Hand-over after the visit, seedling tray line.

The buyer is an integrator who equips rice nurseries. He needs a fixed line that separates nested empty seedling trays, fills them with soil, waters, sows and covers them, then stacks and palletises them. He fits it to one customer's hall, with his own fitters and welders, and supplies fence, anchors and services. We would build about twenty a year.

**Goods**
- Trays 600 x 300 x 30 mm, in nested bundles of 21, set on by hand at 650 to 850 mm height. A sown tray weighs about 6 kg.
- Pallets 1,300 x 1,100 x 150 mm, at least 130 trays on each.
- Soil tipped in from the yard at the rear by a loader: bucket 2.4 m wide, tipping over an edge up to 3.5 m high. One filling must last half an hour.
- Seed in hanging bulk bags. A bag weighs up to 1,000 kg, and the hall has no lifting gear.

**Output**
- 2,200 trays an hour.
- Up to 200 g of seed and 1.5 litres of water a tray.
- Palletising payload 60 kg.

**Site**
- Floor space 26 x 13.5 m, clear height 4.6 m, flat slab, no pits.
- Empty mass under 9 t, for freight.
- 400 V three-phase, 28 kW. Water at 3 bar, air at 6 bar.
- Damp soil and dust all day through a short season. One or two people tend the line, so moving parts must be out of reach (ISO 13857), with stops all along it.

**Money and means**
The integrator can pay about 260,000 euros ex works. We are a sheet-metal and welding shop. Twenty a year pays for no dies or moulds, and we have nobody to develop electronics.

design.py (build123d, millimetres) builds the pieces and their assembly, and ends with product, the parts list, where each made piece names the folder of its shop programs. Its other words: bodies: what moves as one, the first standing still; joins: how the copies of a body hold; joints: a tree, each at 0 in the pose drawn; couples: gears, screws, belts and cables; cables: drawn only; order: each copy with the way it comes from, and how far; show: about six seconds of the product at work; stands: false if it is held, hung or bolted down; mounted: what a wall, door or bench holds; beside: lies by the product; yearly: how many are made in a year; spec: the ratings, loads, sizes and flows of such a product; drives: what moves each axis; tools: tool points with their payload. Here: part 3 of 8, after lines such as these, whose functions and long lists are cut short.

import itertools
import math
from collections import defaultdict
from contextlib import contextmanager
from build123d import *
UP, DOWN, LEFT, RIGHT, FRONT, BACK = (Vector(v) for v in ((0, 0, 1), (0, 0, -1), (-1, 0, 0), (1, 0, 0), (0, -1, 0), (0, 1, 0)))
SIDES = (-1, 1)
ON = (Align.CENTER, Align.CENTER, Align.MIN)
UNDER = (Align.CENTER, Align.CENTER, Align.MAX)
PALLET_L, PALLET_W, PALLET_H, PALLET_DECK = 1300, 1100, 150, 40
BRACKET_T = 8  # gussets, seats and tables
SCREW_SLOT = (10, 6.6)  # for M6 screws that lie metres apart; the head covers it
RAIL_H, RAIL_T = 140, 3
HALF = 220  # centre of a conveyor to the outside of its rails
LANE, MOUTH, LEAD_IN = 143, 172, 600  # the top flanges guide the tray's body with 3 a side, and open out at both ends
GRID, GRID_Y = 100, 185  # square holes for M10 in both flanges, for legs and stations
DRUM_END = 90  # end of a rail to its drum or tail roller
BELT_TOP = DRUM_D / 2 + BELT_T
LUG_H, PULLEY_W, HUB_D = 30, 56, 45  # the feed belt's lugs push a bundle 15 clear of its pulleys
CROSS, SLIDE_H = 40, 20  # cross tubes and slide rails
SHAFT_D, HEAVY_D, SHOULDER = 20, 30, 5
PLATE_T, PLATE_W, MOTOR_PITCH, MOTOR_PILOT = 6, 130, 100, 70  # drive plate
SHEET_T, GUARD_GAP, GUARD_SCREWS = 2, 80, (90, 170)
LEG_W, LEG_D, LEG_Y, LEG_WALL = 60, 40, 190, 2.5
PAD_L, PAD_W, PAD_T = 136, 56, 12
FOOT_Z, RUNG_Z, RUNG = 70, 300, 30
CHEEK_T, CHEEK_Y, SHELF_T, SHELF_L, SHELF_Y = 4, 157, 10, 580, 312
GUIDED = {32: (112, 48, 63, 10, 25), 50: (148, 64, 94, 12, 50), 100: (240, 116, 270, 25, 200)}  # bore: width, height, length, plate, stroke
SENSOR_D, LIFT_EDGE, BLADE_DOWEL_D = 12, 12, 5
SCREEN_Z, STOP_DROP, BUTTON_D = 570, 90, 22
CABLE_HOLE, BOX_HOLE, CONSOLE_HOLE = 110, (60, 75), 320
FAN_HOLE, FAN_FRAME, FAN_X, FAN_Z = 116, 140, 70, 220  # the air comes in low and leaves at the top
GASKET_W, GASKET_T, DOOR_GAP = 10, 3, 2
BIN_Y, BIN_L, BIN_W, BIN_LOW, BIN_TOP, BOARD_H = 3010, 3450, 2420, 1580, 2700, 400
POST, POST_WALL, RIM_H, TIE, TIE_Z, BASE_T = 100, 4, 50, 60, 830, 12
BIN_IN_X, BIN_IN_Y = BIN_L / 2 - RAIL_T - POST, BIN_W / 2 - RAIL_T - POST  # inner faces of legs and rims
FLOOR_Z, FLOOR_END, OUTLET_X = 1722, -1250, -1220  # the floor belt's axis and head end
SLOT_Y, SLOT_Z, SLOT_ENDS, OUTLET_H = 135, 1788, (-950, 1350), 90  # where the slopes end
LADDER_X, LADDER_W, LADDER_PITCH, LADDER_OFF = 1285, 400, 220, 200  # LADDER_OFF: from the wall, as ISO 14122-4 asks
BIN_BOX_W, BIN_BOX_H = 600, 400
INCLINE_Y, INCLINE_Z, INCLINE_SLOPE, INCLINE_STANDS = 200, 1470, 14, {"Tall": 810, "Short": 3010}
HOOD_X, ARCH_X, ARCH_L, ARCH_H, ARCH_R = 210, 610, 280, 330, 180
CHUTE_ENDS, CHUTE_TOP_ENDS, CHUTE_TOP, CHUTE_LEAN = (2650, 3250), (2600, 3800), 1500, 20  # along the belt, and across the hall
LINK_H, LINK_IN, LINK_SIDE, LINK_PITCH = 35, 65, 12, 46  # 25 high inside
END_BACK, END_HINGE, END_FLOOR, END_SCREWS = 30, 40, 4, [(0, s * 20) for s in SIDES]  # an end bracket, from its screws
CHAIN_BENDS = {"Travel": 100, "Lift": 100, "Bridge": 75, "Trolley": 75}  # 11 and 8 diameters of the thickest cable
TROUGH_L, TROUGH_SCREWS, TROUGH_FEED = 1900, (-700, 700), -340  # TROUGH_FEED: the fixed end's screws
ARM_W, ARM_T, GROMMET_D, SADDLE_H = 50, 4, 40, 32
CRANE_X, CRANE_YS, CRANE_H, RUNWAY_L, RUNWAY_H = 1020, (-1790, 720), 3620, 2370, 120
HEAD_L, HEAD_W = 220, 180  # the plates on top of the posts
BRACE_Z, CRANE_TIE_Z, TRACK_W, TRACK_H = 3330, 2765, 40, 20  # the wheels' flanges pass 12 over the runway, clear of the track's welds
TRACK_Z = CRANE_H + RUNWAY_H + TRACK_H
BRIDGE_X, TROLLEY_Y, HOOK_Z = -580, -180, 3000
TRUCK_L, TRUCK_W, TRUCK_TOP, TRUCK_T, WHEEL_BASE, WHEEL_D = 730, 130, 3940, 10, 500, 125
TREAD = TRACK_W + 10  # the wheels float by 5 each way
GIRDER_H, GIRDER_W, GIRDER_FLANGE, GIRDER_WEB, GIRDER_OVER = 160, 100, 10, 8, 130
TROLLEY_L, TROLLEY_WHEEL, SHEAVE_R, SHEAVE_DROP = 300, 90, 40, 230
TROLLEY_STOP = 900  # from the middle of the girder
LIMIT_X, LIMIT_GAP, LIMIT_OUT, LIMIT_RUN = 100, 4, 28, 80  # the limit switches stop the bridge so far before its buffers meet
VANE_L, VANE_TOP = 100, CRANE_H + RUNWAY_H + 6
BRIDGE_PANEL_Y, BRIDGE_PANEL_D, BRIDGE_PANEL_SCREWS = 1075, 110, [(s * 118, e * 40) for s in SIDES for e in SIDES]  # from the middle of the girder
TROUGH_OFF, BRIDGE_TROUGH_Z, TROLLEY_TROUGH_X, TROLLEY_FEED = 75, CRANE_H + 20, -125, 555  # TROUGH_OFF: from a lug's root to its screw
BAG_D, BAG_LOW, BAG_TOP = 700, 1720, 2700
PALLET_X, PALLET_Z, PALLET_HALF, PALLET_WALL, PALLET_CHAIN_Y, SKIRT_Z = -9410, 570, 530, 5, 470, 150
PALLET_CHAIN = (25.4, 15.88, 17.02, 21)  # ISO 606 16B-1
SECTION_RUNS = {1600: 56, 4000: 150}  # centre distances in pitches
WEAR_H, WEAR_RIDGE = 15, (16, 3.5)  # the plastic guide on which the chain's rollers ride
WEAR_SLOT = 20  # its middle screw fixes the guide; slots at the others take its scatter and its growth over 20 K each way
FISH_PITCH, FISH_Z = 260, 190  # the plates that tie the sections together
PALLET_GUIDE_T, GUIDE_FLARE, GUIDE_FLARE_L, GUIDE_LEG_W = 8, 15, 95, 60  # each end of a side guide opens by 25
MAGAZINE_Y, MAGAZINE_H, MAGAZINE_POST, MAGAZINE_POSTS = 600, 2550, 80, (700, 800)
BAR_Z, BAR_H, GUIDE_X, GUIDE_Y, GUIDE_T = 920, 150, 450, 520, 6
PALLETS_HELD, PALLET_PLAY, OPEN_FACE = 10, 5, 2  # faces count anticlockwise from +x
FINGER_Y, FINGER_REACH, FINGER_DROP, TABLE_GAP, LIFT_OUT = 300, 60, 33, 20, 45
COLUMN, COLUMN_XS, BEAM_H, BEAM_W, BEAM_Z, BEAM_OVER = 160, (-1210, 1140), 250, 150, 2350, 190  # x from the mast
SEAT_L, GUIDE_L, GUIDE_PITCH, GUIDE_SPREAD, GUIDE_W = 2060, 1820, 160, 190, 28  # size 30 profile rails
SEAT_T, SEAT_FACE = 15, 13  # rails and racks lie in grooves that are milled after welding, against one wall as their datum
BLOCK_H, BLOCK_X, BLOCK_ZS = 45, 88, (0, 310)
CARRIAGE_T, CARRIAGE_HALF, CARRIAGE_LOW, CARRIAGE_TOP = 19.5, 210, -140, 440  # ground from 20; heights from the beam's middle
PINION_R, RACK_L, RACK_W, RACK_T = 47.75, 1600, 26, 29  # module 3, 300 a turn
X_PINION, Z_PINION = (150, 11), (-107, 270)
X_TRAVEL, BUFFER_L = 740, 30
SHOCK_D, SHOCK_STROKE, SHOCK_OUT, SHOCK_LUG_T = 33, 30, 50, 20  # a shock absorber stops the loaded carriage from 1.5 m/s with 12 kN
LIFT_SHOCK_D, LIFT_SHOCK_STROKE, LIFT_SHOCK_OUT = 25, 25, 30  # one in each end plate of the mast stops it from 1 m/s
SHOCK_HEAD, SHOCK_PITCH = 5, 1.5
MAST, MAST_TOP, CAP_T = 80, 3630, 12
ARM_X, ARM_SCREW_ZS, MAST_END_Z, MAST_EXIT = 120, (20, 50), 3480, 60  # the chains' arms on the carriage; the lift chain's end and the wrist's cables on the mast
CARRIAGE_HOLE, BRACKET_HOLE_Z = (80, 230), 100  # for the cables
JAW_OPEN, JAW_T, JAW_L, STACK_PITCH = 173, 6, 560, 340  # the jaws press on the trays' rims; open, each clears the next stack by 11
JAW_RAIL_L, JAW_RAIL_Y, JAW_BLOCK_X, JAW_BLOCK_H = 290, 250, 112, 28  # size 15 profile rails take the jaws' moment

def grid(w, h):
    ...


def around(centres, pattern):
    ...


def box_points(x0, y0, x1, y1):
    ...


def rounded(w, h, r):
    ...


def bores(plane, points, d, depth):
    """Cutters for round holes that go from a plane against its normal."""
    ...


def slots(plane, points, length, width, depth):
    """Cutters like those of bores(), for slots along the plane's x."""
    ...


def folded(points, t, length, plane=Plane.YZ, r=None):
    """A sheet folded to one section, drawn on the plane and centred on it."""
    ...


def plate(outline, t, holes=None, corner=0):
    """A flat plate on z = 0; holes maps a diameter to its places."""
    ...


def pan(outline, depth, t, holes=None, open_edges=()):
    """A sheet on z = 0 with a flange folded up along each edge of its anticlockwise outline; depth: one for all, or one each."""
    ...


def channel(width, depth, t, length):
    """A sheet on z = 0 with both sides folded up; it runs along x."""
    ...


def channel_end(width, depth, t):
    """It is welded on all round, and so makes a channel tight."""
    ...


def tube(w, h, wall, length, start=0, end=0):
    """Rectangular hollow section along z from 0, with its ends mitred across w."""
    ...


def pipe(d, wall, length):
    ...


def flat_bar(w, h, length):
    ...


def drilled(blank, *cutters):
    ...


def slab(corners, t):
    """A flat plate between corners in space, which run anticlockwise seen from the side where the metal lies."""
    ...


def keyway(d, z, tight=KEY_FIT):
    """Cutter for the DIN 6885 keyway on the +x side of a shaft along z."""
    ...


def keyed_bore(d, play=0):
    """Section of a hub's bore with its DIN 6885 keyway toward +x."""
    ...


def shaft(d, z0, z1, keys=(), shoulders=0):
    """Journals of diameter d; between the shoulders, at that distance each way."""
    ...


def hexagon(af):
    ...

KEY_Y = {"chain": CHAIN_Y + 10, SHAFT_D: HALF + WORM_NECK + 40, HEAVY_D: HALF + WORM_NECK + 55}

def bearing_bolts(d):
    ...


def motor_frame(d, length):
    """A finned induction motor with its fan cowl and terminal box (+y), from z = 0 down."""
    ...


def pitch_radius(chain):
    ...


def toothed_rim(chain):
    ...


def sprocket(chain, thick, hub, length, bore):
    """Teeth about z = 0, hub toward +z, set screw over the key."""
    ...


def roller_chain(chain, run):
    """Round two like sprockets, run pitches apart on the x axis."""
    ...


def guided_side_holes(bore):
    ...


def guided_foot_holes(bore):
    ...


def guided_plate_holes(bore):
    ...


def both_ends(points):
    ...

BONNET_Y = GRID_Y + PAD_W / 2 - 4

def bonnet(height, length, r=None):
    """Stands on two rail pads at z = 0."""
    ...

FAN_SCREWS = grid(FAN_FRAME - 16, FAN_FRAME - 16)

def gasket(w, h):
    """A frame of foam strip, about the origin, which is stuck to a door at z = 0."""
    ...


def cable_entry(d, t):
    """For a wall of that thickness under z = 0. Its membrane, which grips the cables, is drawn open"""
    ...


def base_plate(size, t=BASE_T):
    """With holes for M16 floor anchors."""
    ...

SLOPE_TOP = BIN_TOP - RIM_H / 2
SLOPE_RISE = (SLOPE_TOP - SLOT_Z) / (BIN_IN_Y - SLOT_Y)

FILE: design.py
def make_bin_rib():
    """Between a side slope and the wall; it also carries the floor belt."""
    foot, y = FLOOR_Z + RAIL_H / 2 + PAD_T, GRID_Y - PAD_W / 2 + 8
    between_rims = box_points(BIN_IN_Y, BIN_LOW + RIM_H + 1, BIN_IN_Y + POST, BIN_TOP - RIM_H - 1)
    outline = [(y, foot), (HALF + 10, foot), *between_rims, (BIN_IN_Y, SLOPE_TOP), (y, SLOT_Z + (y - SLOT_Y) * SLOPE_RISE)]
    with BuildPart() as rib:
        add(plate(outline, CHEEK_T))
        with BuildSketch() as window:
            Polygon((380, 1870), (1100, 1740), (1100, 2530), align=None)
            fillet(window.vertices(), 40)
        extrude(amount=CHEEK_T, dir=UP, mode=Mode.SUBTRACT)
    return rib.part


BOARD_CORNER = (30, BOARD_H - 70)  # the corner screw, from the outside and from below


def make_long_board():
    """It folds down outward for transport, once its corner screws are out"""
    x = BIN_L / 2 + RAIL_T
    blank = pan(box_points(-x, 2, x, BOARD_H), 50, RAIL_T)  # the lower flange keeps it straight between its hinges
    return drilled(blank, bores(Plane.YZ.offset(x), [BOARD_CORNER[::-1]], 6.6, 2 * x))


def short_board_screws():
    return [(s * (BIN_W / 2 - BOARD_CORNER[0]), BOARD_CORNER[1]) for s in SIDES]


def make_short_board():
    return pan(box_points(10 - BIN_W / 2, 2, BIN_W / 2 - 10, BOARD_H - 4), 50, RAIL_T, {6: short_board_screws()}, (0, 1, 3))


def make_board_hinge():
    """Its knuckle lies along the seam, on y = 0. Board and bin each take a leaf, and are painted before the pin goes in; drawn as one piece"""
    with BuildPart() as hinge:
        add(plate(box_points(-80, -40, 80, 40), CHEEK_T))
        with Locations(Location((0, 0, 9), (0, 90, 0))):
            Cylinder(8, 158)
    return hinge.part


def make_ladder_stile():
    return tube(RUNG, CROSS, 2, BIN_TOP + BOARD_H - POST)


def make_ladder_bracket():
    return tube(RUNG, RUNG, 2, LADDER_OFF - CROSS / 2 + 10)


def make_ladder_rung():
    return pipe(20, 0, LADDER_W)


BIN_BOX_POSTS, BIN_BOX_HOLE = [(s * (BIN_BOX_W / 2 - 60), s * 100) for s in SIDES], (BIN_BOX_W / 2 - 40, -145)


BIN_BOX_D = RAIL_T + 2 * GUARD_GAP - DOOR_GAP
BIN_VENT = (-40, BIN_BOX_D / 2)


def make_bin_box():
    floor = Plane.XY.offset(RAIL_T)
    blank = channel(BIN_BOX_H, BIN_BOX_D, RAIL_T, BIN_BOX_W - 2 * RAIL_T)
    return drilled(blank, bores(floor, BIN_BOX_POSTS, 6, RAIL_T), bores(floor, [BIN_BOX_HOLE], CABLE_HOLE / 2, RAIL_T))


def make_bin_box_end():
    face = Plane.XY.offset(RAIL_T)
    return drilled(channel_end(BIN_BOX_H, BIN_BOX_D, RAIL_T), bores(face, [BIN_VENT], FAN_HOLE, RAIL_T), bores(face, around([BIN_VENT], FAN_SCREWS), 4, RAIL_T))


def make_bin_box_gasket():
    return gasket(BIN_BOX_W, BIN_BOX_H)


def make_small_cable_entry():
    return cable_entry(CABLE_HOLE / 2, RAIL_T)


def make_bin_box_door():
    return plate(box_points(-BIN_BOX_W / 2, -BIN_BOX_H / 2, BIN_BOX_W / 2, BIN_BOX_H / 2), SHEET_T, {6.6: BIN_BOX_POSTS, BUTTON_D + 0.3: [(-BIN_BOX_W / 2 + 45, 140)]}, 6)


# ---------------------------------------------------------------- inclined belts

INCLINE = Pos(0, 0, INCLINE_Z) * Rot(0, INCLINE_SLOPE, 0)  # its head drum, with x across the hall


def stand_top(kind):
    return INCLINE * Pos(INCLINE_STANDS[kind], 0, -RAIL_H / 2 - PAD_T)


def incline_leg(kind):
    return tube(LEG_W, LEG_D, LEG_WALL, stand_top(kind).position.Z - FOOT_Z - PAD_T, end=-INCLINE_SLOPE)


def make_tall_incline_leg():
    return incline_leg("Tall")


def make_short_incline_leg():
    return incline_leg("Short")


def make_head_hood():
    return bonnet(110, 520)


def make_belt_arch():
    return bonnet(ARCH_H, ARCH_L, ARCH_R)


def make_arch_front():
    y, top = BONNET_Y + SHEET_T / 2, ARCH_H + SHEET_T / 2
    with BuildPart() as front:
        with BuildSketch() as face:
            Polygon(*box_points(-y, SKIRT_H - PAD_T + 5, y, top), align=None)
            fillet(face.vertices().group_by(Axis.Y)[-1], ARCH_R + SHEET_T)
        extrude(amount=SHEET_T, dir=UP)
    return front.part


SKIRT_ENDS, SKIRT_TONGUE = (-30, CHUTE_ENDS[0] - 15), 65  # from the head drum to the chute
SKIRT_Y, SKIRT_H, SKIRT_STAY_X = 153, 100, 60  # its outer face, inside the hoods' pads; its top, over the rail


def make_incline_skirt():
    """Its lip leans on the edge of the rail's flange at 45 degrees, and ends 2 over the belt, 12 inside its edge.
    At both ends the lip runs on beyond the wall: over the drum, and under the chute's leaning front."""
    off, y, length = LANE - RAIL_H / 2 - RAIL_T / math.sqrt(2), SKIRT_Y - RAIL_T / 2, SKIRT_ENDS[1] - SKIRT_ENDS[0]
    with BuildPart() as skirt:
        add(folded([(off + BELT_TOP + 3, BELT_TOP + 3), (y, y - off), (y, RAIL_H / 2 + SKIRT_H)], RAIL_T, length))
        with Locations(*[Location((s * length / 2, y - 3, y - off - 3), (-45, 0, 0)) for s in SIDES]):
            Box(2 * SKIRT_TONGUE, 2 * SKIRT_H, 2 * SKIRT_H, align=ON, mode=Mode.SUBTRACT)
    return skirt.part


def make_skirt_stay():
    """It holds a skirt where the rail's flange opens out"""
    return plate([(MOUTH - 5, 0), (200, 0), (200, 10), (SKIRT_Y + 10, 60), (SKIRT_Y, 60), (SKIRT_Y, 20)], PLATE_T)


def chute_corners():
    """Low front, low rear, high rear and high front corner of the chute's side at +y, which leans on the rail's flange."""
    lean = math.radians(CHUTE_LEAN)
    tops = [(INCLINE.inverse() * Pos(y - INCLINE_Y, 0, CHUTE_TOP)).position for y in reversed(CHUTE_TOP_ENDS)]
    corners = [(x, BELT_TOP + 3) for x in CHUTE_ENDS] + [(p.X, p.Z) for p in tops]
    return [(x, LANE - RAIL_T / math.cos(lean) + (z - RAIL_H / 2) * math.tan(lean), z) for x, z in corners]


def chute_end(rear):
    """The front one stops short of the belt, to let the soil out."""
    low, high = (Vector(chute_corners()[k]) for k in ((1, 2) if rear else (0, 3)))
    low += (high - low) * (0 if rear else 0.15)
    s = 1 if rear else -1
    return [(low.X, -s * low.Y, low.Z), (low.X, s * low.Y, low.Z), (high.X, s * high.Y, high.Z), (high.X, -s * high.Y, high.Z)]


def make_chute_side():
    return slab(chute_corners()[::-1], RAIL_T)


def make_chute_front():
    return slab(chute_end(False), RAIL_T)


def make_chute_rear():
    return slab(chute_end(True), RAIL_T)


# ---------------------------------------------------------------- energy chains

def chain_end():
    """An end bracket on its seat at z = 0, with its chain toward +x. The cables are tied to the comb at its back."""
    with BuildPart() as end:
        with Locations((-END_BACK, 0)):
            Box(END_BACK + END_HINGE, LINK_IN + 2 * LINK_SIDE, LINK_H, align=(Align.MIN, Align.CENTER, Align.MIN))
        chamfer(end.edges().filter_by(Axis.Y).group_by(Axis.X)[0].sort_by(Axis.Z)[-1], 20)
        with Locations((0, 0, END_FLOOR)):
            Box(2 * END_HINGE, LINK_IN, LINK_H, align=ON, mode=Mode.SUBTRACT)
        with Locations((4 - END_BACK, 0, END_FLOOR)), GridLocations(0, 8, 1, 8):
            Box(8, 5, 8, align=ON)
        add(bores(Plane.XY.offset(END_FLOOR), END_SCREWS, 5.5, END_FLOOR), mode=Mode.SUBTRACT)
    return end.part


def trough_feed(x):
    """The holes for a chain's fixed end."""
    return Plane.XY.offset(SHEET_T), around([(x, 0)], END_SCREWS)


def trough(length, screws, feed):
    """An energy chain rolls in it."""
    blank = folded([(-50, 55), (-50, 1), (50, 1), (50, 55)], SHEET_T, length)
    return drilled(blank, bores(Plane.XY.offset(SHEET_T), [(x, 0) for x in screws], 9, SHEET_T), bores(*trough_feed(feed), 5, SHEET_T))


def make_trough():
    return trough(TROUGH_L, TROUGH_SCREWS, TROUGH_FEED)


def make_trough_lug():
    """Its edge at y = 0 is welded on."""
    return plate(box_points(-30, 0, 30, TROUGH_OFF + 50), BRACKET_T, {8: [(0, TROUGH_OFF)]})


def chain_arm(reach, screws):
    """It takes a chain's moving end on z = 0, and is screwed to a wall at y = reach, at those heights."""
    y, far = reach - ARM_T / 2, screws[-1] + math.copysign(15, screws[-1])
    blank = folded([(-LINK_IN / 2 - LINK_SIDE, -ARM_T / 2), (y, -ARM_T / 2), (y, far)], ARM_T, ARM_W)
    return drilled(blank, bores(Plane.XY, END_SCREWS, 5, ARM_T), bores(Plane.XZ.offset(ARM_T - reach), [(0, z) for z in screws], 9, ARM_T))


def make_cable_saddle():
    """Its foot is welded to a post at z = 0; the cables that rise there are laid in from the side and tied to it"""
    low, high = SHEET_T / 2, SADDLE_H - SHEET_T / 2
    return folded([(-65, low), (-39, low), (-39, high), (39, high)], SHEET_T, 25, Plane.XZ)


def make_grommet():
    return cable_entry(GROMMET_D, CHEEK_T)


# ---------------------------------------------------------------- seed bag crane

CRANE_SPAN = CRANE_YS[1] - CRANE_YS[0]
BRACE_RUN, BRACE_RISE = CRANE_X - POST / 2 - BASE_T / 2, CRANE_H - 35 - BRACE_Z
BRACE_SLOPE = math.degrees(math.atan(BRACE_RISE / BRACE_RUN))
GIRDER_BOLTS = [(s * 30, s * 30) for s in SIDES]
BLOCK_SCREWS = [(s * 80, s * 30) for s in SIDES]
WHEEL_Z = TRACK_Z + WHEEL_D / 2
BLOCK_TOP = TRUCK_TOP - TRUCK_T - WHEEL_Z
BRIDGE_REACH = (RUNWAY_L - TRUCK_L) / 2 - BUFFER_L
TOW_REACH, TOW_Z = POST / 2 + TROUGH_OFF - TRUCK_W / 2, BRIDGE_TROUGH_Z + SHEET_T + 2 * CHAIN_BENDS["Bridge"]
LONG_TROUGH_SCREWS = [s * ((CRANE_SPAN - TRUCK_W) / 2 - TROUGH_OFF) for s in SIDES]
TROLLEY_HALF, TROLLEY_ARM_Z, TROLLEY_ARM_ZS = GIRDER_W / 2 + 12.5, SHEET_T - TRUCK_T + 2 * CHAIN_BENDS["Trolley"], (-30, -60)  # the arm's height from the girder's underside, and its screws' heights from the arm
TROLLEY_TAPS = (Plane((-TROLLEY_HALF, 0, TROLLEY_ARM_Z), x_dir=UP, z_dir=LEFT), [(z, 0) for z in TROLLEY_ARM_ZS])
WEB_TAPS = (Plane((GIRDER_WEB / 2, 0, CRANE_SPAN / 2 + GIRDER_OVER + BRIDGE_PANEL_Y), x_dir=UP, z_dir=RIGHT), BRIDGE_PANEL_SCREWS)


def make_crane_base():
    return base_plate(360)


def make_crane_post():
    return tube(POST, POST, POST_WALL, CRANE_H - 2 * BASE_T)


def make_post_head():
    return plate(box_points(-HEAD_L / 2, -HEAD_W / 2, HEAD_L / 2, HEAD_W / 2), BASE_T, corner=10)


def make_crane_gusset():
    return plate([(0, 0), (120, 0), (120, 15), (45, 120), (15, 280), (0, 280)], BRACKET_T)


def make_runway():
    return tube(POST, RUNWAY_H, 5, RUNWAY_L)


def make_crane_track():
    return flat_bar(TRACK_W, TRACK_H, RUNWAY_L)


def make_runway_stop():
    return plate(box_points(-POST / 2 - 15, 0, POST / 2 + 15, 250), BASE_T, corner=8)


def make_limit_vane():
    """Its leg is welded to the runway's side, on y = 0; its top, on z = 0, trips a limit switch"""
    return folded([(CHEEK_T / 2, -60), (CHEEK_T / 2, -CHEEK_T / 2), (75, -CHEEK_T / 2)], CHEEK_T, VANE_L)


def make_limit_switch():
    """In a lug on z = 0, with its lock nut; its face looks down."""
    with BuildPart() as switch:
        with Locations((0, 0, -LIMIT_OUT)):
            Cylinder(SENSOR_D / 2, 60, align=ON)
        extrude(Pos(0, 0, CHEEK_T) * hexagon(17), 4)
    return switch.part


def make_bridge_panel():
    """It lies on the girder's web, between the flanges."""
    with BuildPart() as case:
        add(plate(box_points(-130, -60, 130, 60), PLATE_T, {5.5: BRIDGE_PANEL_SCREWS}, 5))
        extrude(rounded(210, 120, 10), BRIDGE_PANEL_D)
    return case.part


def make_brace_lug():
    return plate(box_points(-30, -70, 30, 0), BASE_T)


def make_crane_brace():
    return tube(RUNG, RUNG, 2, math.hypot(BRACE_RUN, BRACE_RISE), BRACE_SLOPE, BRACE_SLOPE)


def make_crane_tie():
    return tube(CROSS, CROSS, 2, CRANE_SPAN - POST)


def make_end_truck():
    """The top plate over two wheel blocks."""
    holes = {10: GIRDER_BOLTS, 11: [(s * WHEEL_BASE / 2 + u, v) for s in SIDES for u, v in BLOCK_SCREWS]}
    return plate(box_points(-TRUCK_L / 2, -TRUCK_W / 2, TRUCK_L / 2, TRUCK_W / 2), TRUCK_T, holes)


def make_truck_cheek():
    """The wheel blocks slide up into its slots; their axes lie on y = 0."""
    with BuildPart() as wall:
        add(plate(box_points(-TRUCK_L / 2, 15 - WHEEL_D / 2, TRUCK_L / 2, BLOCK_TOP), PLATE_T))
        with BuildSketch():
            with Locations(*[(s * WHEEL_BASE / 2, -50) for s in SIDES]):
                SlotCenterToCenter(100, 116, rotation=90)
        extrude(amount=PLATE_T, mode=Mode.SUBTRACT)
    return wall.part


def make_truck_end():
    """Between the cheeks; it takes a buffer at the height of the wheels' axes"""
    x = TRUCK_W / 2 - PLATE_T
    return plate(box_points(-x, 15 - WHEEL_D / 2, x, BLOCK_TOP), BASE_T, {8: [(0, 0)]})


def make_tow_lug():
    """Its edge at y = 0 is welded to the rear truck; it takes the bridge chain's moving end"""
    return plate(box_points(-ARM_W / 2, 0, ARM_W / 2, TOW_REACH + LINK_IN / 2 + LINK_SIDE), BRACKET_T, {5: around([(0, TOW_REACH)], END_SCREWS)})


def make_long_trough():
    return trough(2 * LONG_TROUGH_SCREWS[1] + 100, LONG_TROUGH_SCREWS, TROLLEY_FEED)


def make_trolley_arm():
    return chain_arm(-TROLLEY_TROUGH_X - TROLLEY_HALF, TROLLEY_ARM_ZS)


def wheel_block(driven):
    """About its wheel's axis, which lies along y."""
    with BuildPart() as block:
        with Locations((0, 0, BLOCK_TOP)):
            Box(200, 92, BLOCK_TOP + 40, align=UNDER)
        with Locations(Plane.XZ.location):
            Cylinder(48, TRUCK_W + 10)
            Cylinder(WHEEL_D / 2 + 11, TREAD + 18, mode=Mode.SUBTRACT)
            Cylinder(15.05, 100.2, mode=Mode.SUBTRACT)
        if driven:
            with Locations(Plane((0, TRUCK_W / 2 + 4, 0), x_dir=RIGHT, z_dir=FRONT).location):
                add(motor_frame(110, 240))
        add(bores(Plane.XY.offset(BLOCK_TOP), BLOCK_SCREWS, 10, 20), mode=Mode.SUBTRACT)
    return block.part


def make_wheel_block():
    return wheel_block(False)


def make_driven_block():
    return wheel_block(True)


def make_crane_wheel():
    with BuildPart() as wheel:
        with Locations(Plane.XZ.location):
            Cylinder(15, 100)
            Cylinder(WHEEL_D / 2, TREAD)
        with Locations(*[Plane.XZ.offset(s * (TREAD / 2 + 4)).location for s in SIDES]):
            Cylinder(WHEEL_D / 2 + 8, 8)
    return wheel.part


def make_driven_wheel():
    return make_crane_wheel()


def make_girder_flange():
    y = CRANE_SPAN / 2 + GIRDER_OVER
    bolts = [(u, s * CRANE_SPAN / 2 + v) for s in SIDES for u, v in GIRDER_BOLTS] + grid(60, 2 * TROLLEY_STOP + 40)
    return plate(box_points(-GIRDER_W / 2, -y, GIRDER_W / 2, y), GIRDER_FLANGE, {11: bolts})


def make_trolley_stop():
    return plate(box_points(-GIRDER_W / 2, -20, GIRDER_W / 2, 20), BASE_T, {10: [(s * 30, 0) for s in SIDES]})


def make_girder_web():
    return drilled(flat_bar(GIRDER_WEB, GIRDER_H - 2 * GIRDER_FLANGE, CRANE_SPAN + 2 * GIRDER_OVER), bores(*WEB_TAPS, 5, GIRDER_WEB))


TROLLEY_AXLE = Plane((0, -90, GIRDER_FLANGE + TROLLEY_WHEEL / 2), x_dir=BACK, z_dir=RIGHT)
SHEAVE = Plane((0, SHEAVE_R, -SHEAVE_DROP), x_dir=BACK, z_dir=RIGHT)


def make_trolley():
    """Hangs on the girder's lower flange, whose underside lies on z = 0. Three of its wheels are drawn as part of it"""
    x = GIRDER_W / 2 + 0.5
    with BuildPart() as trolley:
        with Locations(*[(s * (x + 6), 0, 35) for s in SIDES]):
            Box(12, TROLLEY_L, 190)
        with Locations((0, 0, -0.5)):
            Box(2 * x, TROLLEY_L, 15, align=UNDER)
            Box(2 * x, 60, 59.5, align=UNDER)
        with Locations(*[TROLLEY_AXLE.location * Pos(u, 0, w * (x - 19)) for u, w in ((180, 1), (180, -1), (0, -1))]):
            Cylinder(TROLLEY_WHEEL / 2, 38)
        with Locations(TROLLEY_AXLE.location * Pos(0, 0, x + 11) * Rot(180, 0, 180)):
            add(motor_frame(110, 230))
        with Locations(TROLLEY_AXLE.location * Pos(0, 0, x)):
            Cylinder(10.05, 40, align=ON, mode=Mode.SUBTRACT)
        with Locations(TROLLEY_AXLE.location * Pos(0, 0, x + 30)):
            Cylinder(20.05, 10.1, mode=Mode.SUBTRACT)
        add(bores(*TROLLEY_TAPS, 8, 12), mode=Mode.SUBTRACT)
    return trolley.part


def make_trolley_wheel():
    x = GIRDER_W / 2 + 0.5
    with BuildPart() as wheel:
        with Locations(TROLLEY_AXLE.location * Pos(0, 0, x - 38)):
            Cylinder(TROLLEY_WHEEL / 2, 37, align=ON)
            Cylinder(10, 76, align=ON)
        with Locations(TROLLEY_AXLE.location * Pos(0, 0, x + 30)):
            Cylinder(20, 10)
    return wheel.part


def make_hoist():
    with BuildPart() as hoist:
        with Locations((0, 0, -60)):
            Box(60, 50, 50, align=UNDER)
        with Locations((0, 20, -100)):
            Box(190, 220, 280, align=UNDER)
        with Locations(SHEAVE.location * Pos(0, 0, -94) * Rot(0, 0, 180)):
            add(motor_frame(160, 200))
        with Locations(SHEAVE.location * Pos(0, 0, 94)):  # brake and contactors
            Cylinder(85, 130, align=ON)
        with Locations((0, 85, -370)):  # the slack chain's box
            Box(130, 90, 400, align=UNDER)
        with Locations(SHEAVE.location):
            Cylinder(SHEAVE_R + 15, 40.2, mode=Mode.SUBTRACT)
            Cylinder(15.05, 120, mode=Mode.SUBTRACT)
        with Locations((0, 0, -SHEAVE_DROP)):
            Cylinder(15, 200, align=UNDER, mode=Mode.SUBTRACT)
    return hoist.part


def make_hoist_sheave():
    with BuildPart() as sheave:
        with Locations(SHEAVE.location):
            Cylinder(SHEAVE_R, 40)
            Cylinder(15, 118)
    return sheave.part


def make_hook():
    """The sling's bar lies along y, through the origin."""
    with BuildPart() as hook:
        with BuildSketch(Plane.XZ):
            with Locations((0, 18)):
                Circle(55)
                Circle(30, mode=Mode.SUBTRACT)
            with Locations((15, 18)):
                Rectangle(60, 60, align=(Align.MIN, Align.MIN), mode=Mode.SUBTRACT)
            with Locations((0, 80)):
                Rectangle(30, 40)
        extrude(amount=12, both=True)
        with Locations((0, 0, 95)):
            Cylinder(40, 110, align=ON)
    return hook.part


def make_seed_bag():
    r, h = BAG_D / 2, BAG_TOP - BAG_LOW
    with BuildPart() as bag:
        with BuildSketch(Plane.XZ):
            with BuildLine():
                Spline((0.7 * r, 0), (0.95 * r, 0.1 * h), (r, 0.35 * h), (0.85 * r, 0.7 * h), (0.45 * r, h))
                Polyline((0.45 * r, h), (0, h), (0, 0), (0.7 * r, 0))
            make_face()
        revolve(axis=Axis.Z)
    return bag.part

def make_bag_sling():
    """Four loops from the bag's top, gathered on a bar at the origin."""
    with BuildPart() as sling:
        with Locations(Plane.XZ.location):
            Cylinder(12, 110)
        for s, e in ((s, e) for s in SIDES for e in SIDES):
            with BuildSketch(Plane.XY.offset(-4)):
                with Locations((e * 5, s * 36)):
                    Rectangle(6, 30)
            with BuildSketch(Plane.XY.offset(BAG_TOP - HOOK_Z)):
                with Locations((e * 90, s * 80)):
                    Rectangle(16, 70)
            loft()
    return sling.part


# ---------------------------------------------------------------- pallet conveyor
# A section's origin is its head shaft's axis, as on the belt modules.

CHAIN_R = pitch_radius(PALLET_CHAIN)
PALLET_AXIS = PALLET_Z - CHAIN_R - PALLET_CHAIN[3] / 2
PALLET_IN = PALLET_HALF - PALLET_WALL
TRACK_TOP = CHAIN_R - PALLET_CHAIN[1] / 2 - WEAR_H
PALLET_KEYS = [-PALLET_CHAIN_Y - 15, PALLET_CHAIN_Y + 15, KEY_Y[HEAVY_D] - HALF + PALLET_HALF]
PALLET_LEG_TOP, SKIRT_TOP = 400, 420


def section_centres(length):
    return SECTION_RUNS[length] * PALLET_CHAIN[0]


def cover_screws(length):
    return [(length / 2 - DRUM_END + s * (length / 2 - 400), 0) for s in SIDES]


def pallet_side(length):
    fish_bolts = [(x - DRUM_END, FISH_Z - PALLET_AXIS) for x in (FISH_PITCH / 2, length - FISH_PITCH / 2)]
    with BuildPart() as side:
        add(plate(box_points(5 - DRUM_END, SKIRT_Z - PALLET_AXIS, length - DRUM_END - 5, PALLET_Z - 10 - PALLET_AXIS), PALLET_WALL,
                  {11: bearing_bolts(HEAVY_D) + fish_bolts, 6: cover_screws(length)}, 8))
        with BuildSketch():
            with Locations((-DRUM_END, 0)):  # the shaft slides in from the end
                SlotCenterToCenter(2 * DRUM_END, HEAVY_D + 10)
            with Locations((section_centres(length), 0)):  # the idler tensions the chain
                SlotCenterToCenter(30, 16.4)
        extrude(amount=PALLET_WALL, mode=Mode.SUBTRACT)
    return side.part


def make_pallet_side_1600():
    return pallet_side(1600)


def make_pallet_side_4000():
    return pallet_side(4000)


def make_fish_plate():
    return plate(box_points(-FISH_PITCH / 2 - 20, -30, FISH_PITCH / 2 + 20, 30), PLATE_T, {11: [(s * FISH_PITCH / 2, 0) for s in SIDES]}, 5)


def make_pallet_skirt():
    return plate(box_points(-PALLET_IN, SKIRT_Z, PALLET_IN, SKIRT_TOP - 10), RAIL_T)


def make_pallet_cross_tube():
    return tube(LEG_W, LEG_D, LEG_WALL, 2 * PALLET_IN)


def make_pallet_leg():
    return tube(LEG_W, LEG_D, LEG_WALL, PALLET_LEG_TOP - FOOT_Z - PAD_T)


def track_length(length):
    return round(section_centres(length)) - 160


def track_screws(length):
    """The upper face of a chain track, and the places on it of the guide's screws."""
    spans = length // 650
    return Plane((0, SLIDE_H / 2, 0), x_dir=UP, z_dir=BACK), [(40 + round(k * (track_length(length) - 80) / spans), 0) for k in range(spans + 1)]


def chain_track(length):
    return drilled(tube(CROSS, SLIDE_H, 2, track_length(length)), bores(*track_screws(length), 5, 2))


def chain_guide(length):
    """Its ridge stands between the chain's plates."""
    top, others = Plane.XY.offset(WEAR_H), track_screws(length)[1]
    middle = others.pop(len(others) // 2)
    with BuildPart() as guide:
        for width, height in ((CROSS, WEAR_H - WEAR_RIDGE[1]), (WEAR_RIDGE[0], WEAR_H)):
            Box(track_length(length), width, height, align=(Align.MIN, Align.CENTER, Align.MIN))
        for d, depth in ((5.5, WEAR_H), (10, 8)):
            add([*bores(top, [middle], d, depth), *slots(top, others, d + WEAR_SLOT, d, depth)], mode=Mode.SUBTRACT)
    return guide.part


def make_chain_guide_1600():
    return chain_guide(1600)


def make_chain_guide_4000():
    return chain_guide(4000)


def make_chain_track_1600():
    return chain_track(1600)


def make_chain_track_4000():
    return chain_track(4000)


def chain_cover(length):
    y, top = PALLET_HALF + SHEET_T / 2, PALLET_Z - 5 - PALLET_AXIS
    blank = folded([(y, top - 115), (y, top), (PALLET_CHAIN_Y + 18, top)], SHEET_T, length - 400)
    return drilled(blank, slots(Plane.XZ.offset(-PALLET_HALF), [(s * (length / 2 - 400), 0) for s in SIDES], *SCREW_SLOT, SHEET_T))


def make_chain_cover_1600():
    return chain_cover(1600)


def make_chain_cover_4000():
    return chain_cover(4000)


GUIDE_GAP, SPACER_ZS = PALLET_W / 2 + PALLET_PLAY - PALLET_HALF, (-65, 45)  # only the end legs have the upper spacer
PALLET_EYE = (400, PALLET_Z + 92 - PALLET_AXIS)


def guide_legs(length):
    """From the section's middle."""
    spans = length // 1300
    return [round((k / spans - 0.5) * (length - 360)) for k in range(spans + 1)]


def guide_eye(length):
    return [(length / 2 - DRUM_END - PALLET_EYE[0], PALLET_EYE[1])]


def side_guide(length):
    """Keeps the pallets on the chains with its face on z = 0, and is flared at both ends. Its legs stand on spacers beside the green cover."""
    low, high, t = PALLET_Z + 70 - PALLET_AXIS, PALLET_Z + 115 - PALLET_AXIS, PALLET_GUIDE_T
    end, mouth = length / 2 - 20, GUIDE_FLARE_L * math.tan(math.radians(GUIDE_FLARE)) + t / 2
    with BuildPart() as guide:
        add(folded([(-end, mouth), (GUIDE_FLARE_L - end, t / 2), (end - GUIDE_FLARE_L, t / 2), (end, mouth)], t, high - low, Plane.XZ.offset(-(low + high) / 2)))
        for x in guide_legs(length):
            add(plate(box_points(x - GUIDE_LEG_W / 2, SPACER_ZS[0] - 20, x + GUIDE_LEG_W / 2, low), t))
        add(bores(Plane.XY.offset(t), guide_eye(length), SENSOR_D, t), mode=Mode.SUBTRACT)
    return guide.part


def make_side_guide_1600():
    return side_guide(1600)


def make_side_guide_4000():
    return side_guide(4000)


def make_guide_spacer():
    return tube(RUNG, RUNG, 2, GUIDE_GAP)


def make_pallet_shaft():
    with BuildPart() as bar:
        with Locations((0, 0, -PALLET_HALF - 44)):
            Cylinder(HEAVY_D / 2, PALLET_KEYS[2] + PALLET_HALF + 99, align=ON)
        add([keyway(HEAVY_D, z) for z in PALLET_KEYS], mode=Mode.SUBTRACT)
    return bar.part


def make_pallet_sprocket():
    return sprocket(PALLET_CHAIN, 16, 60, 48, HEAVY_D)


def make_idler_sprocket():
    with BuildPart() as wheel:
        extrude(toothed_rim(PALLET_CHAIN), 8, both=True)
        Hole(HUB_D / 2 + 0.05)
        Cylinder(HUB_D / 2 + 6.05, 8.1, mode=Mode.SUBTRACT)
    return wheel.part


IDLER_SCREW = (Plane.YZ.offset(HUB_D / 2), [(0, 18)])


def make_idler_ring():
    """The inner ring of the idler's bearing, which a grub screw locks on the axle."""
    with BuildPart() as ring:
        with Locations((0, 0, -12)):
            Cylinder(HUB_D / 2, 36, align=ON)
        Cylinder(HUB_D / 2 + 6, 8)
        Hole(HEAVY_D / 2)
        add(bores(*IDLER_SCREW, 6, HUB_D / 2), mode=Mode.SUBTRACT)
    return ring.part


AXLE_ENDS, AXLE_THREAD = [Plane((0, 0, s * PALLET_IN), z_dir=UP * s) for s in SIDES], 30


def idler_bar():
    with BuildPart() as bar:
        Cylinder(HEAVY_D / 2, 2 * PALLET_IN)
    return bar.part


def make_idler_axle():
    """It spans the frame, so that the chains' pull doesn't bend the side plates."""
    with BuildPart() as axle:
        add(idler_bar())
        for end in AXLE_ENDS:
            add(bores(end, [(0, 0)], 16, AXLE_THREAD) + bores(end, [(0, 0)], 14, AXLE_THREAD + 6), mode=Mode.SUBTRACT)
    return axle.part


STOP_BAR = (-DRUM_END + 5, PALLET_Z + 2 + CROSS / 2 - PALLET_AXIS)  # it meets a pallet's runners and blocks
STOP_BAR_WALL, STOP_BUFFERS = 4, (Plane.YZ.offset(CROSS / 2), [(0, PALLET_HALF + s * PALLET_CHAIN_Y) for s in SIDES])


def make_stop_bar():
    """Two rubber buffers take a full pallet's 14 J."""
    return drilled(tube(CROSS, CROSS, STOP_BAR_WALL, 2 * PALLET_HALF), bores(*STOP_BUFFERS, 8, STOP_BAR_WALL))


def make_stop_post():
    return plate(box_points(STOP_BAR[0] - CROSS / 2, HEAVY_D / 2 + 7, STOP_BAR[0] + CROSS / 2, STOP_BAR[1] + CROSS / 2), SHELF_T, corner=3)


def make_pallet_chain_1600():
    return roller_chain(PALLET_CHAIN, SECTION_RUNS[1600])


def make_pallet_chain_4000():
    return roller_chain(PALLET_CHAIN, SECTION_RUNS[4000])


# ---------------------------------------------------------------- pallet magazine

POST_IN = [c - MAGAZINE_POST / 2 for c in MAGAZINE_POSTS]  # inner faces of posts and top rails
BAR_IN = [c - MAGAZINE_POST for c in POST_IN]  # inner faces of side beams and bars
GUIDE_HIGH, GUIDE_IN = MAGAZINE_H - MAGAZINE_POST / 2, -GUIDE_T / 2 - MAGAZINE_POST
FINGER_X = PALLET_W / 2 + PALLET_PLAY + 3 + FINGER_REACH + GUIDED[50][3] + 2  # front of a finger's cylinder
FINGER_SCREWS = [(FINGER_X - z, x) for x, z in guided_side_holes(50)]
COVER_SCREW_Y = 600
FINGER_Z = BAR_Z - BRACKET_T - GUIDED[50][1] / 2
LIFT_FOOT = PALLET_Z - TABLE_GAP - BRACKET_T - sum(GUIDED[100][2:4]) - 2


MAGAZINE_BARS = {  # height, length
    "Front rail": (MAGAZINE_POST, 2 * POST_IN[0]),
    "Side rail": (MAGAZINE_POST, 2 * POST_IN[1]),
    "Front bar": (BAR_H, 2 * POST_IN[0] + 2 * MAGAZINE_POST),
    "Side beam": (MAGAZINE_POST, 2 * BAR_IN[1]),
}
BEAM_TOP = (Plane.XZ.offset(-MAGAZINE_POST / 2).reverse(), [(0, -BAR_IN[1] + s * COVER_SCREW_Y) for s in SIDES])


def magazine_bar(name):
    height, length = MAGAZINE_BARS[name]
    return tube(MAGAZINE_POST, height, POST_WALL, length)


def make_front_rail():
    return magazine_bar("Front rail")


def make_side_rail():
    return magazine_bar("Side rail")


def make_front_bar():
    return magazine_bar("Front bar")


def make_side_beam():
    return drilled(magazine_bar("Side beam"), bores(*BEAM_TOP, 6, POST_WALL))


def make_magazine_post():
    return tube(MAGAZINE_POST, MAGAZINE_POST, POST_WALL, MAGAZINE_H - BASE_T)


def make_magazine_base():
    return base_plate(200)


def pallet_guide(top):
    """Its foot centres the stack over the conveyor's guides; x = 0 is the face of the top rail."""
    foot = PALLET_W / 2 + PALLET_PLAY + GUIDE_T / 2 - POST_IN[0]
    return folded([*top, (GUIDE_IN, BAR_Z), (foot, BAR_Z - 60), (foot, PALLET_Z + PALLET_H + 25)], GUIDE_T, 70, Plane.XZ)


def make_pallet_guide():
    return pallet_guide([(-GUIDE_T / 2, GUIDE_HIGH + 30), (-GUIDE_T / 2, GUIDE_HIGH - 60), (GUIDE_IN, BAR_Z + BAR_H + 20)])


def make_short_pallet_guide():
    """On the open side, where the pallets come in."""
    return pallet_guide([(GUIDE_IN, BAR_Z + MAGAZINE_POST - 5)])


def make_finger_seat():
    return plate(box_points(BAR_IN[0] + 10, -80, FINGER_X + GUIDED[50][2], 80), BRACKET_T, {6: FINGER_SCREWS}, 5)


def make_finger():
    """Its leg lies on a cylinder's plate at z = 0."""
    return drilled(folded([(-28, GUIDE_T / 2), (FINGER_DROP, GUIDE_T / 2), (FINGER_DROP, FINGER_REACH)], GUIDE_T, 140),
                   bores(Plane.XY.offset(GUIDE_T), guided_plate_holes(50), 6.6, GUIDE_T))


def make_finger_cover():
    x, top = POST_IN[0] + MAGAZINE_POST, BAR_Z + MAGAZINE_POST + SHEET_T
    blank = folded([(BAR_IN[0] + 15, top - 1), (x, top - 1), (x, BAR_Z - 100)], SHEET_T, 2 * BAR_IN[1] - 4, Plane.XZ)
    return drilled(blank, bores(Plane.XY.offset(top), [(BAR_IN[0] + MAGAZINE_POST / 2, s * COVER_SCREW_Y) for s in SIDES], 6.6, SHEET_T))


def make_lift_stool():
    return plate(box_points(-150, -PALLET_IN, 150, PALLET_IN), PAD_T, {9: guided_foot_holes(100)})


TABLE_SINK = 14  # the heads lie 0.3 under the table's face


def make_pallet_table():
    """It lifts the pallet by its middle and outer runners."""
    with BuildPart() as table:
        add(plate(box_points(-450, -PALLET_CHAIN_Y + 30, 450, PALLET_CHAIN_Y - 30), BRACKET_T, {200: grid(450, 440)}, 20))
        with Locations(Plane.XY.offset(BRACKET_T)), Locations(*guided_plate_holes(100)):
            CounterSinkHole(3.3, TABLE_SINK / 2, counter_sink_angle=90)
    return table.part


# ---------------------------------------------------------------- palletizer
# Its origin lies on the floor, under the beam's rear face and in line with the mast.

CARRIAGE_Y = SEAT_FACE + BLOCK_H
MAST_FACE = CARRIAGE_Y + CARRIAGE_T + BLOCK_H
MAST_Y = MAST_FACE + SEAT_FACE + MAST / 2
MAST_L = GUIDE_L + 12
MAST_LOW = MAST_TOP - CAP_T - MAST_L
BEAM_L = COLUMN_XS[1] - COLUMN_XS[0] + 2 * BEAM_OVER
COLUMN_L = BEAM_Z - BEAM_H / 2 - CAP_T - 20
BUFFER_Y = CARRIAGE_Y + CARRIAGE_T / 2
GUIDE_HOLES = [(k + 0.5) * GUIDE_PITCH for k in range(-6, 6)]  # every second hole of the rail; the rest are plugged
RACK_HOLES = [k * 250 for k in range(-3, 4)]
BLOCK_HOLES, REDUCER_HOLES, WRIST_HOLES, TABLE_HOLES = grid(40, 40), grid(76, 76), grid(120, 120), grid(64, 64)
WRIST_DOWELS, TABLE_DOWELS = both_ends([(60, 0)]), both_ends([(50, 0)])
RACK_GAP = PINION_R + 0.25
Z_RACK = (GUIDE_L - RACK_L) / 2  # its middle, over the rail's
SEAT_SCREWS = [(x, s * GUIDE_SPREAD / 2) for x in GUIDE_HOLES for s in SIDES] + [(x - X_PINION[0], X_PINION[1] - RACK_GAP - RACK_W / 2) for x in RACK_HOLES]
SEAT_CLAMPS = [(x, 25) for x in range(-1000, 1001, 400)]  # they hold it down for welding and milling
MAST_SCREWS = [(0, z) for z in GUIDE_HOLES] + [(Z_PINION[0] + RACK_GAP + RACK_W / 2, Z_RACK + z) for z in RACK_HOLES]
# Each groove: its datum wall, and its other wall, which leaves 2 beside the rail or rack
SEAT_GROOVES = [(s * GUIDE_SPREAD / 2 - GUIDE_W / 2, s * GUIDE_SPREAD / 2 + GUIDE_W / 2 + 2) for s in SIDES] + [(X_PINION[1] - RACK_GAP - RACK_W, X_PINION[1] - RACK_GAP + 2)]
MAST_GROOVES = [(-GUIDE_W / 2, GUIDE_W / 2 + 2), (Z_PINION[0] + RACK_GAP + RACK_W, Z_PINION[0] + RACK_GAP - 2)]
X_BLOCKS, Z_BLOCKS = grid(2 * BLOCK_X, GUIDE_SPREAD), [(0, z) for z in BLOCK_ZS]
BEAM_SCREWS = (Plane((0, BEAM_H / 2, 0), x_dir=UP, z_dir=BACK), [(x - COLUMN_XS[0] + BEAM_OVER, 0) for x in (*TROUGH_SCREWS, COLUMN_XS[0] - 60, COLUMN_XS[0] - 20)])
BEAM_FEED = (BEAM_SCREWS[0], around([(TROUGH_FEED - COLUMN_XS[0] + BEAM_OVER, 0)], END_SCREWS))  # room for the tips of the travel chain's screws
ARM_Z = BEAM_H / 2 + SHEET_T + 2 * CHAIN_BENDS["Travel"]  # the seat of the travel chain's moving end, over the beam's middle
ARM_SCREWS = [(ARM_X, ARM_Z + z) for z in ARM_SCREW_ZS]
MAST_END = (Plane((0, MAST / 2, MAST_END_Z - MAST_LOW), x_dir=UP, z_dir=BACK), END_SCREWS)
JAW_X = JAW_OPEN - sum(GUIDED[32][3:]) - 2  # front of a jaw's cylinder
JAW_SCREWS = [(s * (JAW_X + z), -s * x) for s in SIDES for x, z in guided_side_holes(32)]
JAW_RAIL_HOLES, JAW_BLOCK_HOLES = [(x, 0) for x in (-120, -60, 60, 120)], grid(26, 26)
JAW_RAIL_SCREWS = around([(0, s * JAW_RAIL_Y) for s in SIDES], JAW_RAIL_HOLES)


def make_column_base():
    return base_plate(500, 20)


def make_column():
    return tube(COLUMN, COLUMN, 6, COLUMN_L)


def make_column_gusset():
    return plate([(0, 0), (150, 0), (150, 15), (15, 220), (0, 220)], CAP_T)


def make_column_cap():
    return plate(box_points(-225, -110, 225, 90), CAP_T, corner=10)


def make_beam_gusset():
    return plate([(-215, 0), (215, 0), (110, BEAM_H - 15), (-110, BEAM_H - 15)], BRACKET_T)


def make_beam():
    return drilled(tube(BEAM_W, BEAM_H, 6, BEAM_L), bores(*BEAM_SCREWS, 8, 6), bores(*BEAM_FEED, 8, 6))


def make_beam_cap():
    return plate(box_points(-BEAM_W / 2, -BEAM_H / 2, BEAM_W / 2, BEAM_H / 2), RAIL_T, corner=12)


def rail_seat_blank():
    return plate(box_points(-SEAT_L / 2, -BEAM_H / 2 + 5, SEAT_L / 2, BEAM_H / 2 - 5), SEAT_T, {6.6: SEAT_CLAMPS})


def make_rail_seat():
    with BuildPart() as seat:
        add(rail_seat_blank())
        for a, b in SEAT_GROOVES:
            with Locations((0, (a + b) / 2, SEAT_FACE)):
                Box(SEAT_L, abs(b - a), SEAT_T, align=ON, mode=Mode.SUBTRACT)
        add(bores(Plane.XY.offset(SEAT_FACE), SEAT_SCREWS, 8, SEAT_FACE), mode=Mode.SUBTRACT)
    return seat.part


def make_buffer_lug():
    return plate(box_points(SEAT_T, -SHOCK_D, BUFFER_Y + SHOCK_D, SHOCK_D), SHOCK_LUG_T, {SHOCK_D: [(BUFFER_Y, 0)]}, 4)


def shock_absorber(d, stroke, out, t, length, nut):
    """In a plate t thick under z = 0, with its lock nut behind; its plunger, which gives by the stroke, is drawn as part of it"""
    with BuildPart() as absorber:
        with Locations((0, 0, out)):
            Cylinder(10, SHOCK_HEAD, align=UNDER)
            Cylinder(4, 40, align=UNDER)
        with Locations((0, 0, out - SHOCK_HEAD - stroke)):
            Cylinder(d / 2, length, align=UNDER)
        extrude(Pos(0, 0, -t) * hexagon(nut), -8)
    return absorber.part


def make_shock_absorber():
    return shock_absorber(SHOCK_D, SHOCK_STROKE, SHOCK_OUT, SHOCK_LUG_T, 130, 41)


def make_lift_absorber():
    return shock_absorber(LIFT_SHOCK_D, LIFT_SHOCK_STROKE, LIFT_SHOCK_OUT, CAP_T, 110, 30)


def make_buffer():
    with BuildPart() as buffer:
        Cylinder(20, BUFFER_L, align=ON)
        Cylinder(4, CAP_T, align=UNDER)
    return buffer.part


def make_cable_bracket():
    """It leads the cables from the column into the trough."""
    blank = folded([(40, 2), (-50, 2), (-50, 190), (110, 190)], CHEEK_T, 60, Plane.XZ)
    return drilled(blank, bores(Plane.XY.offset(CHEEK_T), [(s * 20, 0) for s in SIDES], 9, CHEEK_T), bores(Plane.YZ.offset(-48), [(0, BRACKET_HOLE_Z)], GROMMET_D, CHEEK_T))


def make_travel_arm():
    return chain_arm(CARRIAGE_Y + BEAM_W / 2, ARM_SCREW_ZS)


LIFT_ARM_REACH = MAST_Y + MAST / 2 + 2 * CHAIN_BENDS["Lift"] - CARRIAGE_Y - CARRIAGE_T
LIFT_ARM_TAPS = (Plane((0, LIFT_ARM_REACH, 0), x_dir=UP, z_dir=BACK), END_SCREWS)


def make_lift_arm():
    """From the carriage's rear face, on y = 0, it reaches round the mast and holds the lift chain's fixed end."""
    x, y, pitch = ARM_X - 30, LIFT_ARM_REACH - ARM_T / 2, ARM_SCREW_ZS[1] - ARM_SCREW_ZS[0]
    blank = folded([(ARM_X + 20, ARM_T / 2), (x, ARM_T / 2), (x, y), (-LINK_IN / 2 - LINK_SIDE, y)], ARM_T, 2 * pitch, Plane.XY)
    return drilled(blank, bores(Plane.XZ, [(ARM_X, s * pitch / 2) for s in SIDES], 9, ARM_T), bores(*LIFT_ARM_TAPS, 5, ARM_T))


def guide_section(play, size=1):
    half = [(14 * size, -play), *[(y * size, z * size) for y, z in ((14, 8), (10, 12), (10, 16), (14, 20))], (14 * size, 26 * size + play)]
    with BuildSketch(Plane.YZ) as section:
        Polygon(*[(y + play, z) for y, z in half], *[(-y - play, z) for y, z in reversed(half)], align=None)
    return section.sketch


def sunk_holes(top, points, sink):
    return bores(Plane.XY.offset(top), points, 9, top) + bores(Plane.XY.offset(top), points, 14, sink)


def make_profile_rail():
    with BuildPart() as rail:
        extrude(guide_section(0), GUIDE_L / 2, both=True)
        add(sunk_holes(26, [(x, 0) for x in GUIDE_HOLES], 12), mode=Mode.SUBTRACT)
    return rail.part


def make_rail_block():
    with BuildPart() as block:
        with Locations((0, 0, BLOCK_H)):
            Box(72, 60, BLOCK_H - 6, align=UNDER)
        with Locations((0, 0, BLOCK_H - 1)):  # ball returns and wipers
            Box(97, 58, BLOCK_H - 7, align=UNDER)
        extrude(guide_section(0.03), 50, both=True, mode=Mode.SUBTRACT)
        add(bores(Plane.XY.offset(BLOCK_H), BLOCK_HOLES, 8, 13), mode=Mode.SUBTRACT)
    return block.part


JAW_RAIL_SIZE = 15 / GUIDE_W


def make_jaw_rail():
    """Tapped from its underside."""
    with BuildPart() as rail:
        extrude(guide_section(0, JAW_RAIL_SIZE), JAW_RAIL_L / 2, both=True)
        add(bores(Plane.XY.offset(10), JAW_RAIL_HOLES, 5, 10), mode=Mode.SUBTRACT)
    return rail.part


def make_jaw_block():
    with BuildPart() as block:
        with Locations((0, 0, JAW_BLOCK_H)):
            Box(40, 34, JAW_BLOCK_H - 4, align=UNDER)
        with Locations((0, 0, JAW_BLOCK_H - 1)):  # ball returns and wipers
            Box(61, 33, JAW_BLOCK_H - 5, align=UNDER)
        extrude(guide_section(0.03, JAW_RAIL_SIZE), 40, both=True, mode=Mode.SUBTRACT)
        add(bores(Plane.XY.offset(JAW_BLOCK_H), JAW_BLOCK_HOLES, 4, 6), mode=Mode.SUBTRACT)
    return block.part


def make_rack():
    """Drawn to its pitch line, on y = 0"""
    with BuildPart() as rack:
        Box(RACK_L, RACK_W, RACK_T, align=(Align.CENTER, Align.MAX, Align.MIN))
        add(sunk_holes(RACK_T, [(x, -RACK_W / 2) for x in RACK_HOLES], 9), mode=Mode.SUBTRACT)
    return rack.part


HUB_R, HUB_SCREW_Z, HUB_KEY_Z = 28, 29, 35
PINION_SCREW = (Plane.YZ.offset(HUB_R), [(0, HUB_SCREW_Z)])
PINION_END = CARRIAGE_T + BLOCK_H - (SEAT_T - SEAT_FACE) - 1  # from the reducer's flange


def make_pinion():
    """At its place on the reducer's shaft; drawn to its pitch circle"""
    with BuildPart() as pinion:
        with Locations((0, 0, PINION_END)):
            Cylinder(PINION_R, RACK_T - 1, align=UNDER)
            Cylinder(HUB_R, PINION_END - 10, align=UNDER)
        extrude(keyed_bore(HEAVY_D), PINION_END, mode=Mode.SUBTRACT)
        add(bores(*PINION_SCREW, 6, HUB_R), mode=Mode.SUBTRACT)
    return pinion.part


def servo(length):
    """Its reducer's flange lies on z = 0."""
    with BuildPart() as motor:
        extrude(rounded(100, 100, 8), -16)
        Cylinder(45, 110, align=UNDER)
        extrude(Pos(0, 0, -100) * rounded(100, 100, 14), 140 - length)
        Cylinder(40, length, align=UNDER)  # the encoder
        Cylinder(MOTOR_PILOT / 2 - 5.2, 5, align=ON)
        with Locations((0, 55, 70 - length)):
            Box(34, 40, 34)
        add(bores(Plane.XY, REDUCER_HOLES, 8, 16) + bores(Plane.XY.offset(5), [(0, 0)], HEAVY_D + 0.1, 65), mode=Mode.SUBTRACT)
        with Locations((0, 0, -40)):
            Cylinder(30.05, 20.1, mode=Mode.SUBTRACT)
    return motor.part


SERVO_LS = {"Travel": 330, "Lift": 360}


def make_travel_servo():
    return servo(SERVO_LS["Travel"])


def make_lift_servo():
    return servo(SERVO_LS["Lift"])


def make_travel_output():
    with BuildPart() as output:
        add(shaft(HEAVY_D, -58, PINION_END))
        add(keyway(HEAVY_D, HUB_KEY_Z))
        with Locations((0, 0, -40)):
            Cylinder(30, 20)  # the planet carrier
    return output.part


def make_lift_output():
    return make_travel_output()


def carriage_plate(t):
    """Each servo can be shifted by 1 in its holes, to set its pinion's backlash."""
    outline = [(-CARRIAGE_HALF, CARRIAGE_LOW), (CARRIAGE_HALF, CARRIAGE_LOW), (CARRIAGE_HALF, -CARRIAGE_LOW), (130, CARRIAGE_TOP), (-170, CARRIAGE_TOP), (-CARRIAGE_HALF, -CARRIAGE_LOW)]
    holes = {9: around(X_BLOCKS + Z_BLOCKS, BLOCK_HOLES), 10: around((X_PINION, Z_PINION), REDUCER_HOLES), MOTOR_PILOT - 8: [X_PINION, Z_PINION], 110: [CARRIAGE_HOLE], 8: ARM_SCREWS}
    return plate(outline, t, holes, 15)


def make_carriage():
    return carriage_plate(CARRIAGE_T)
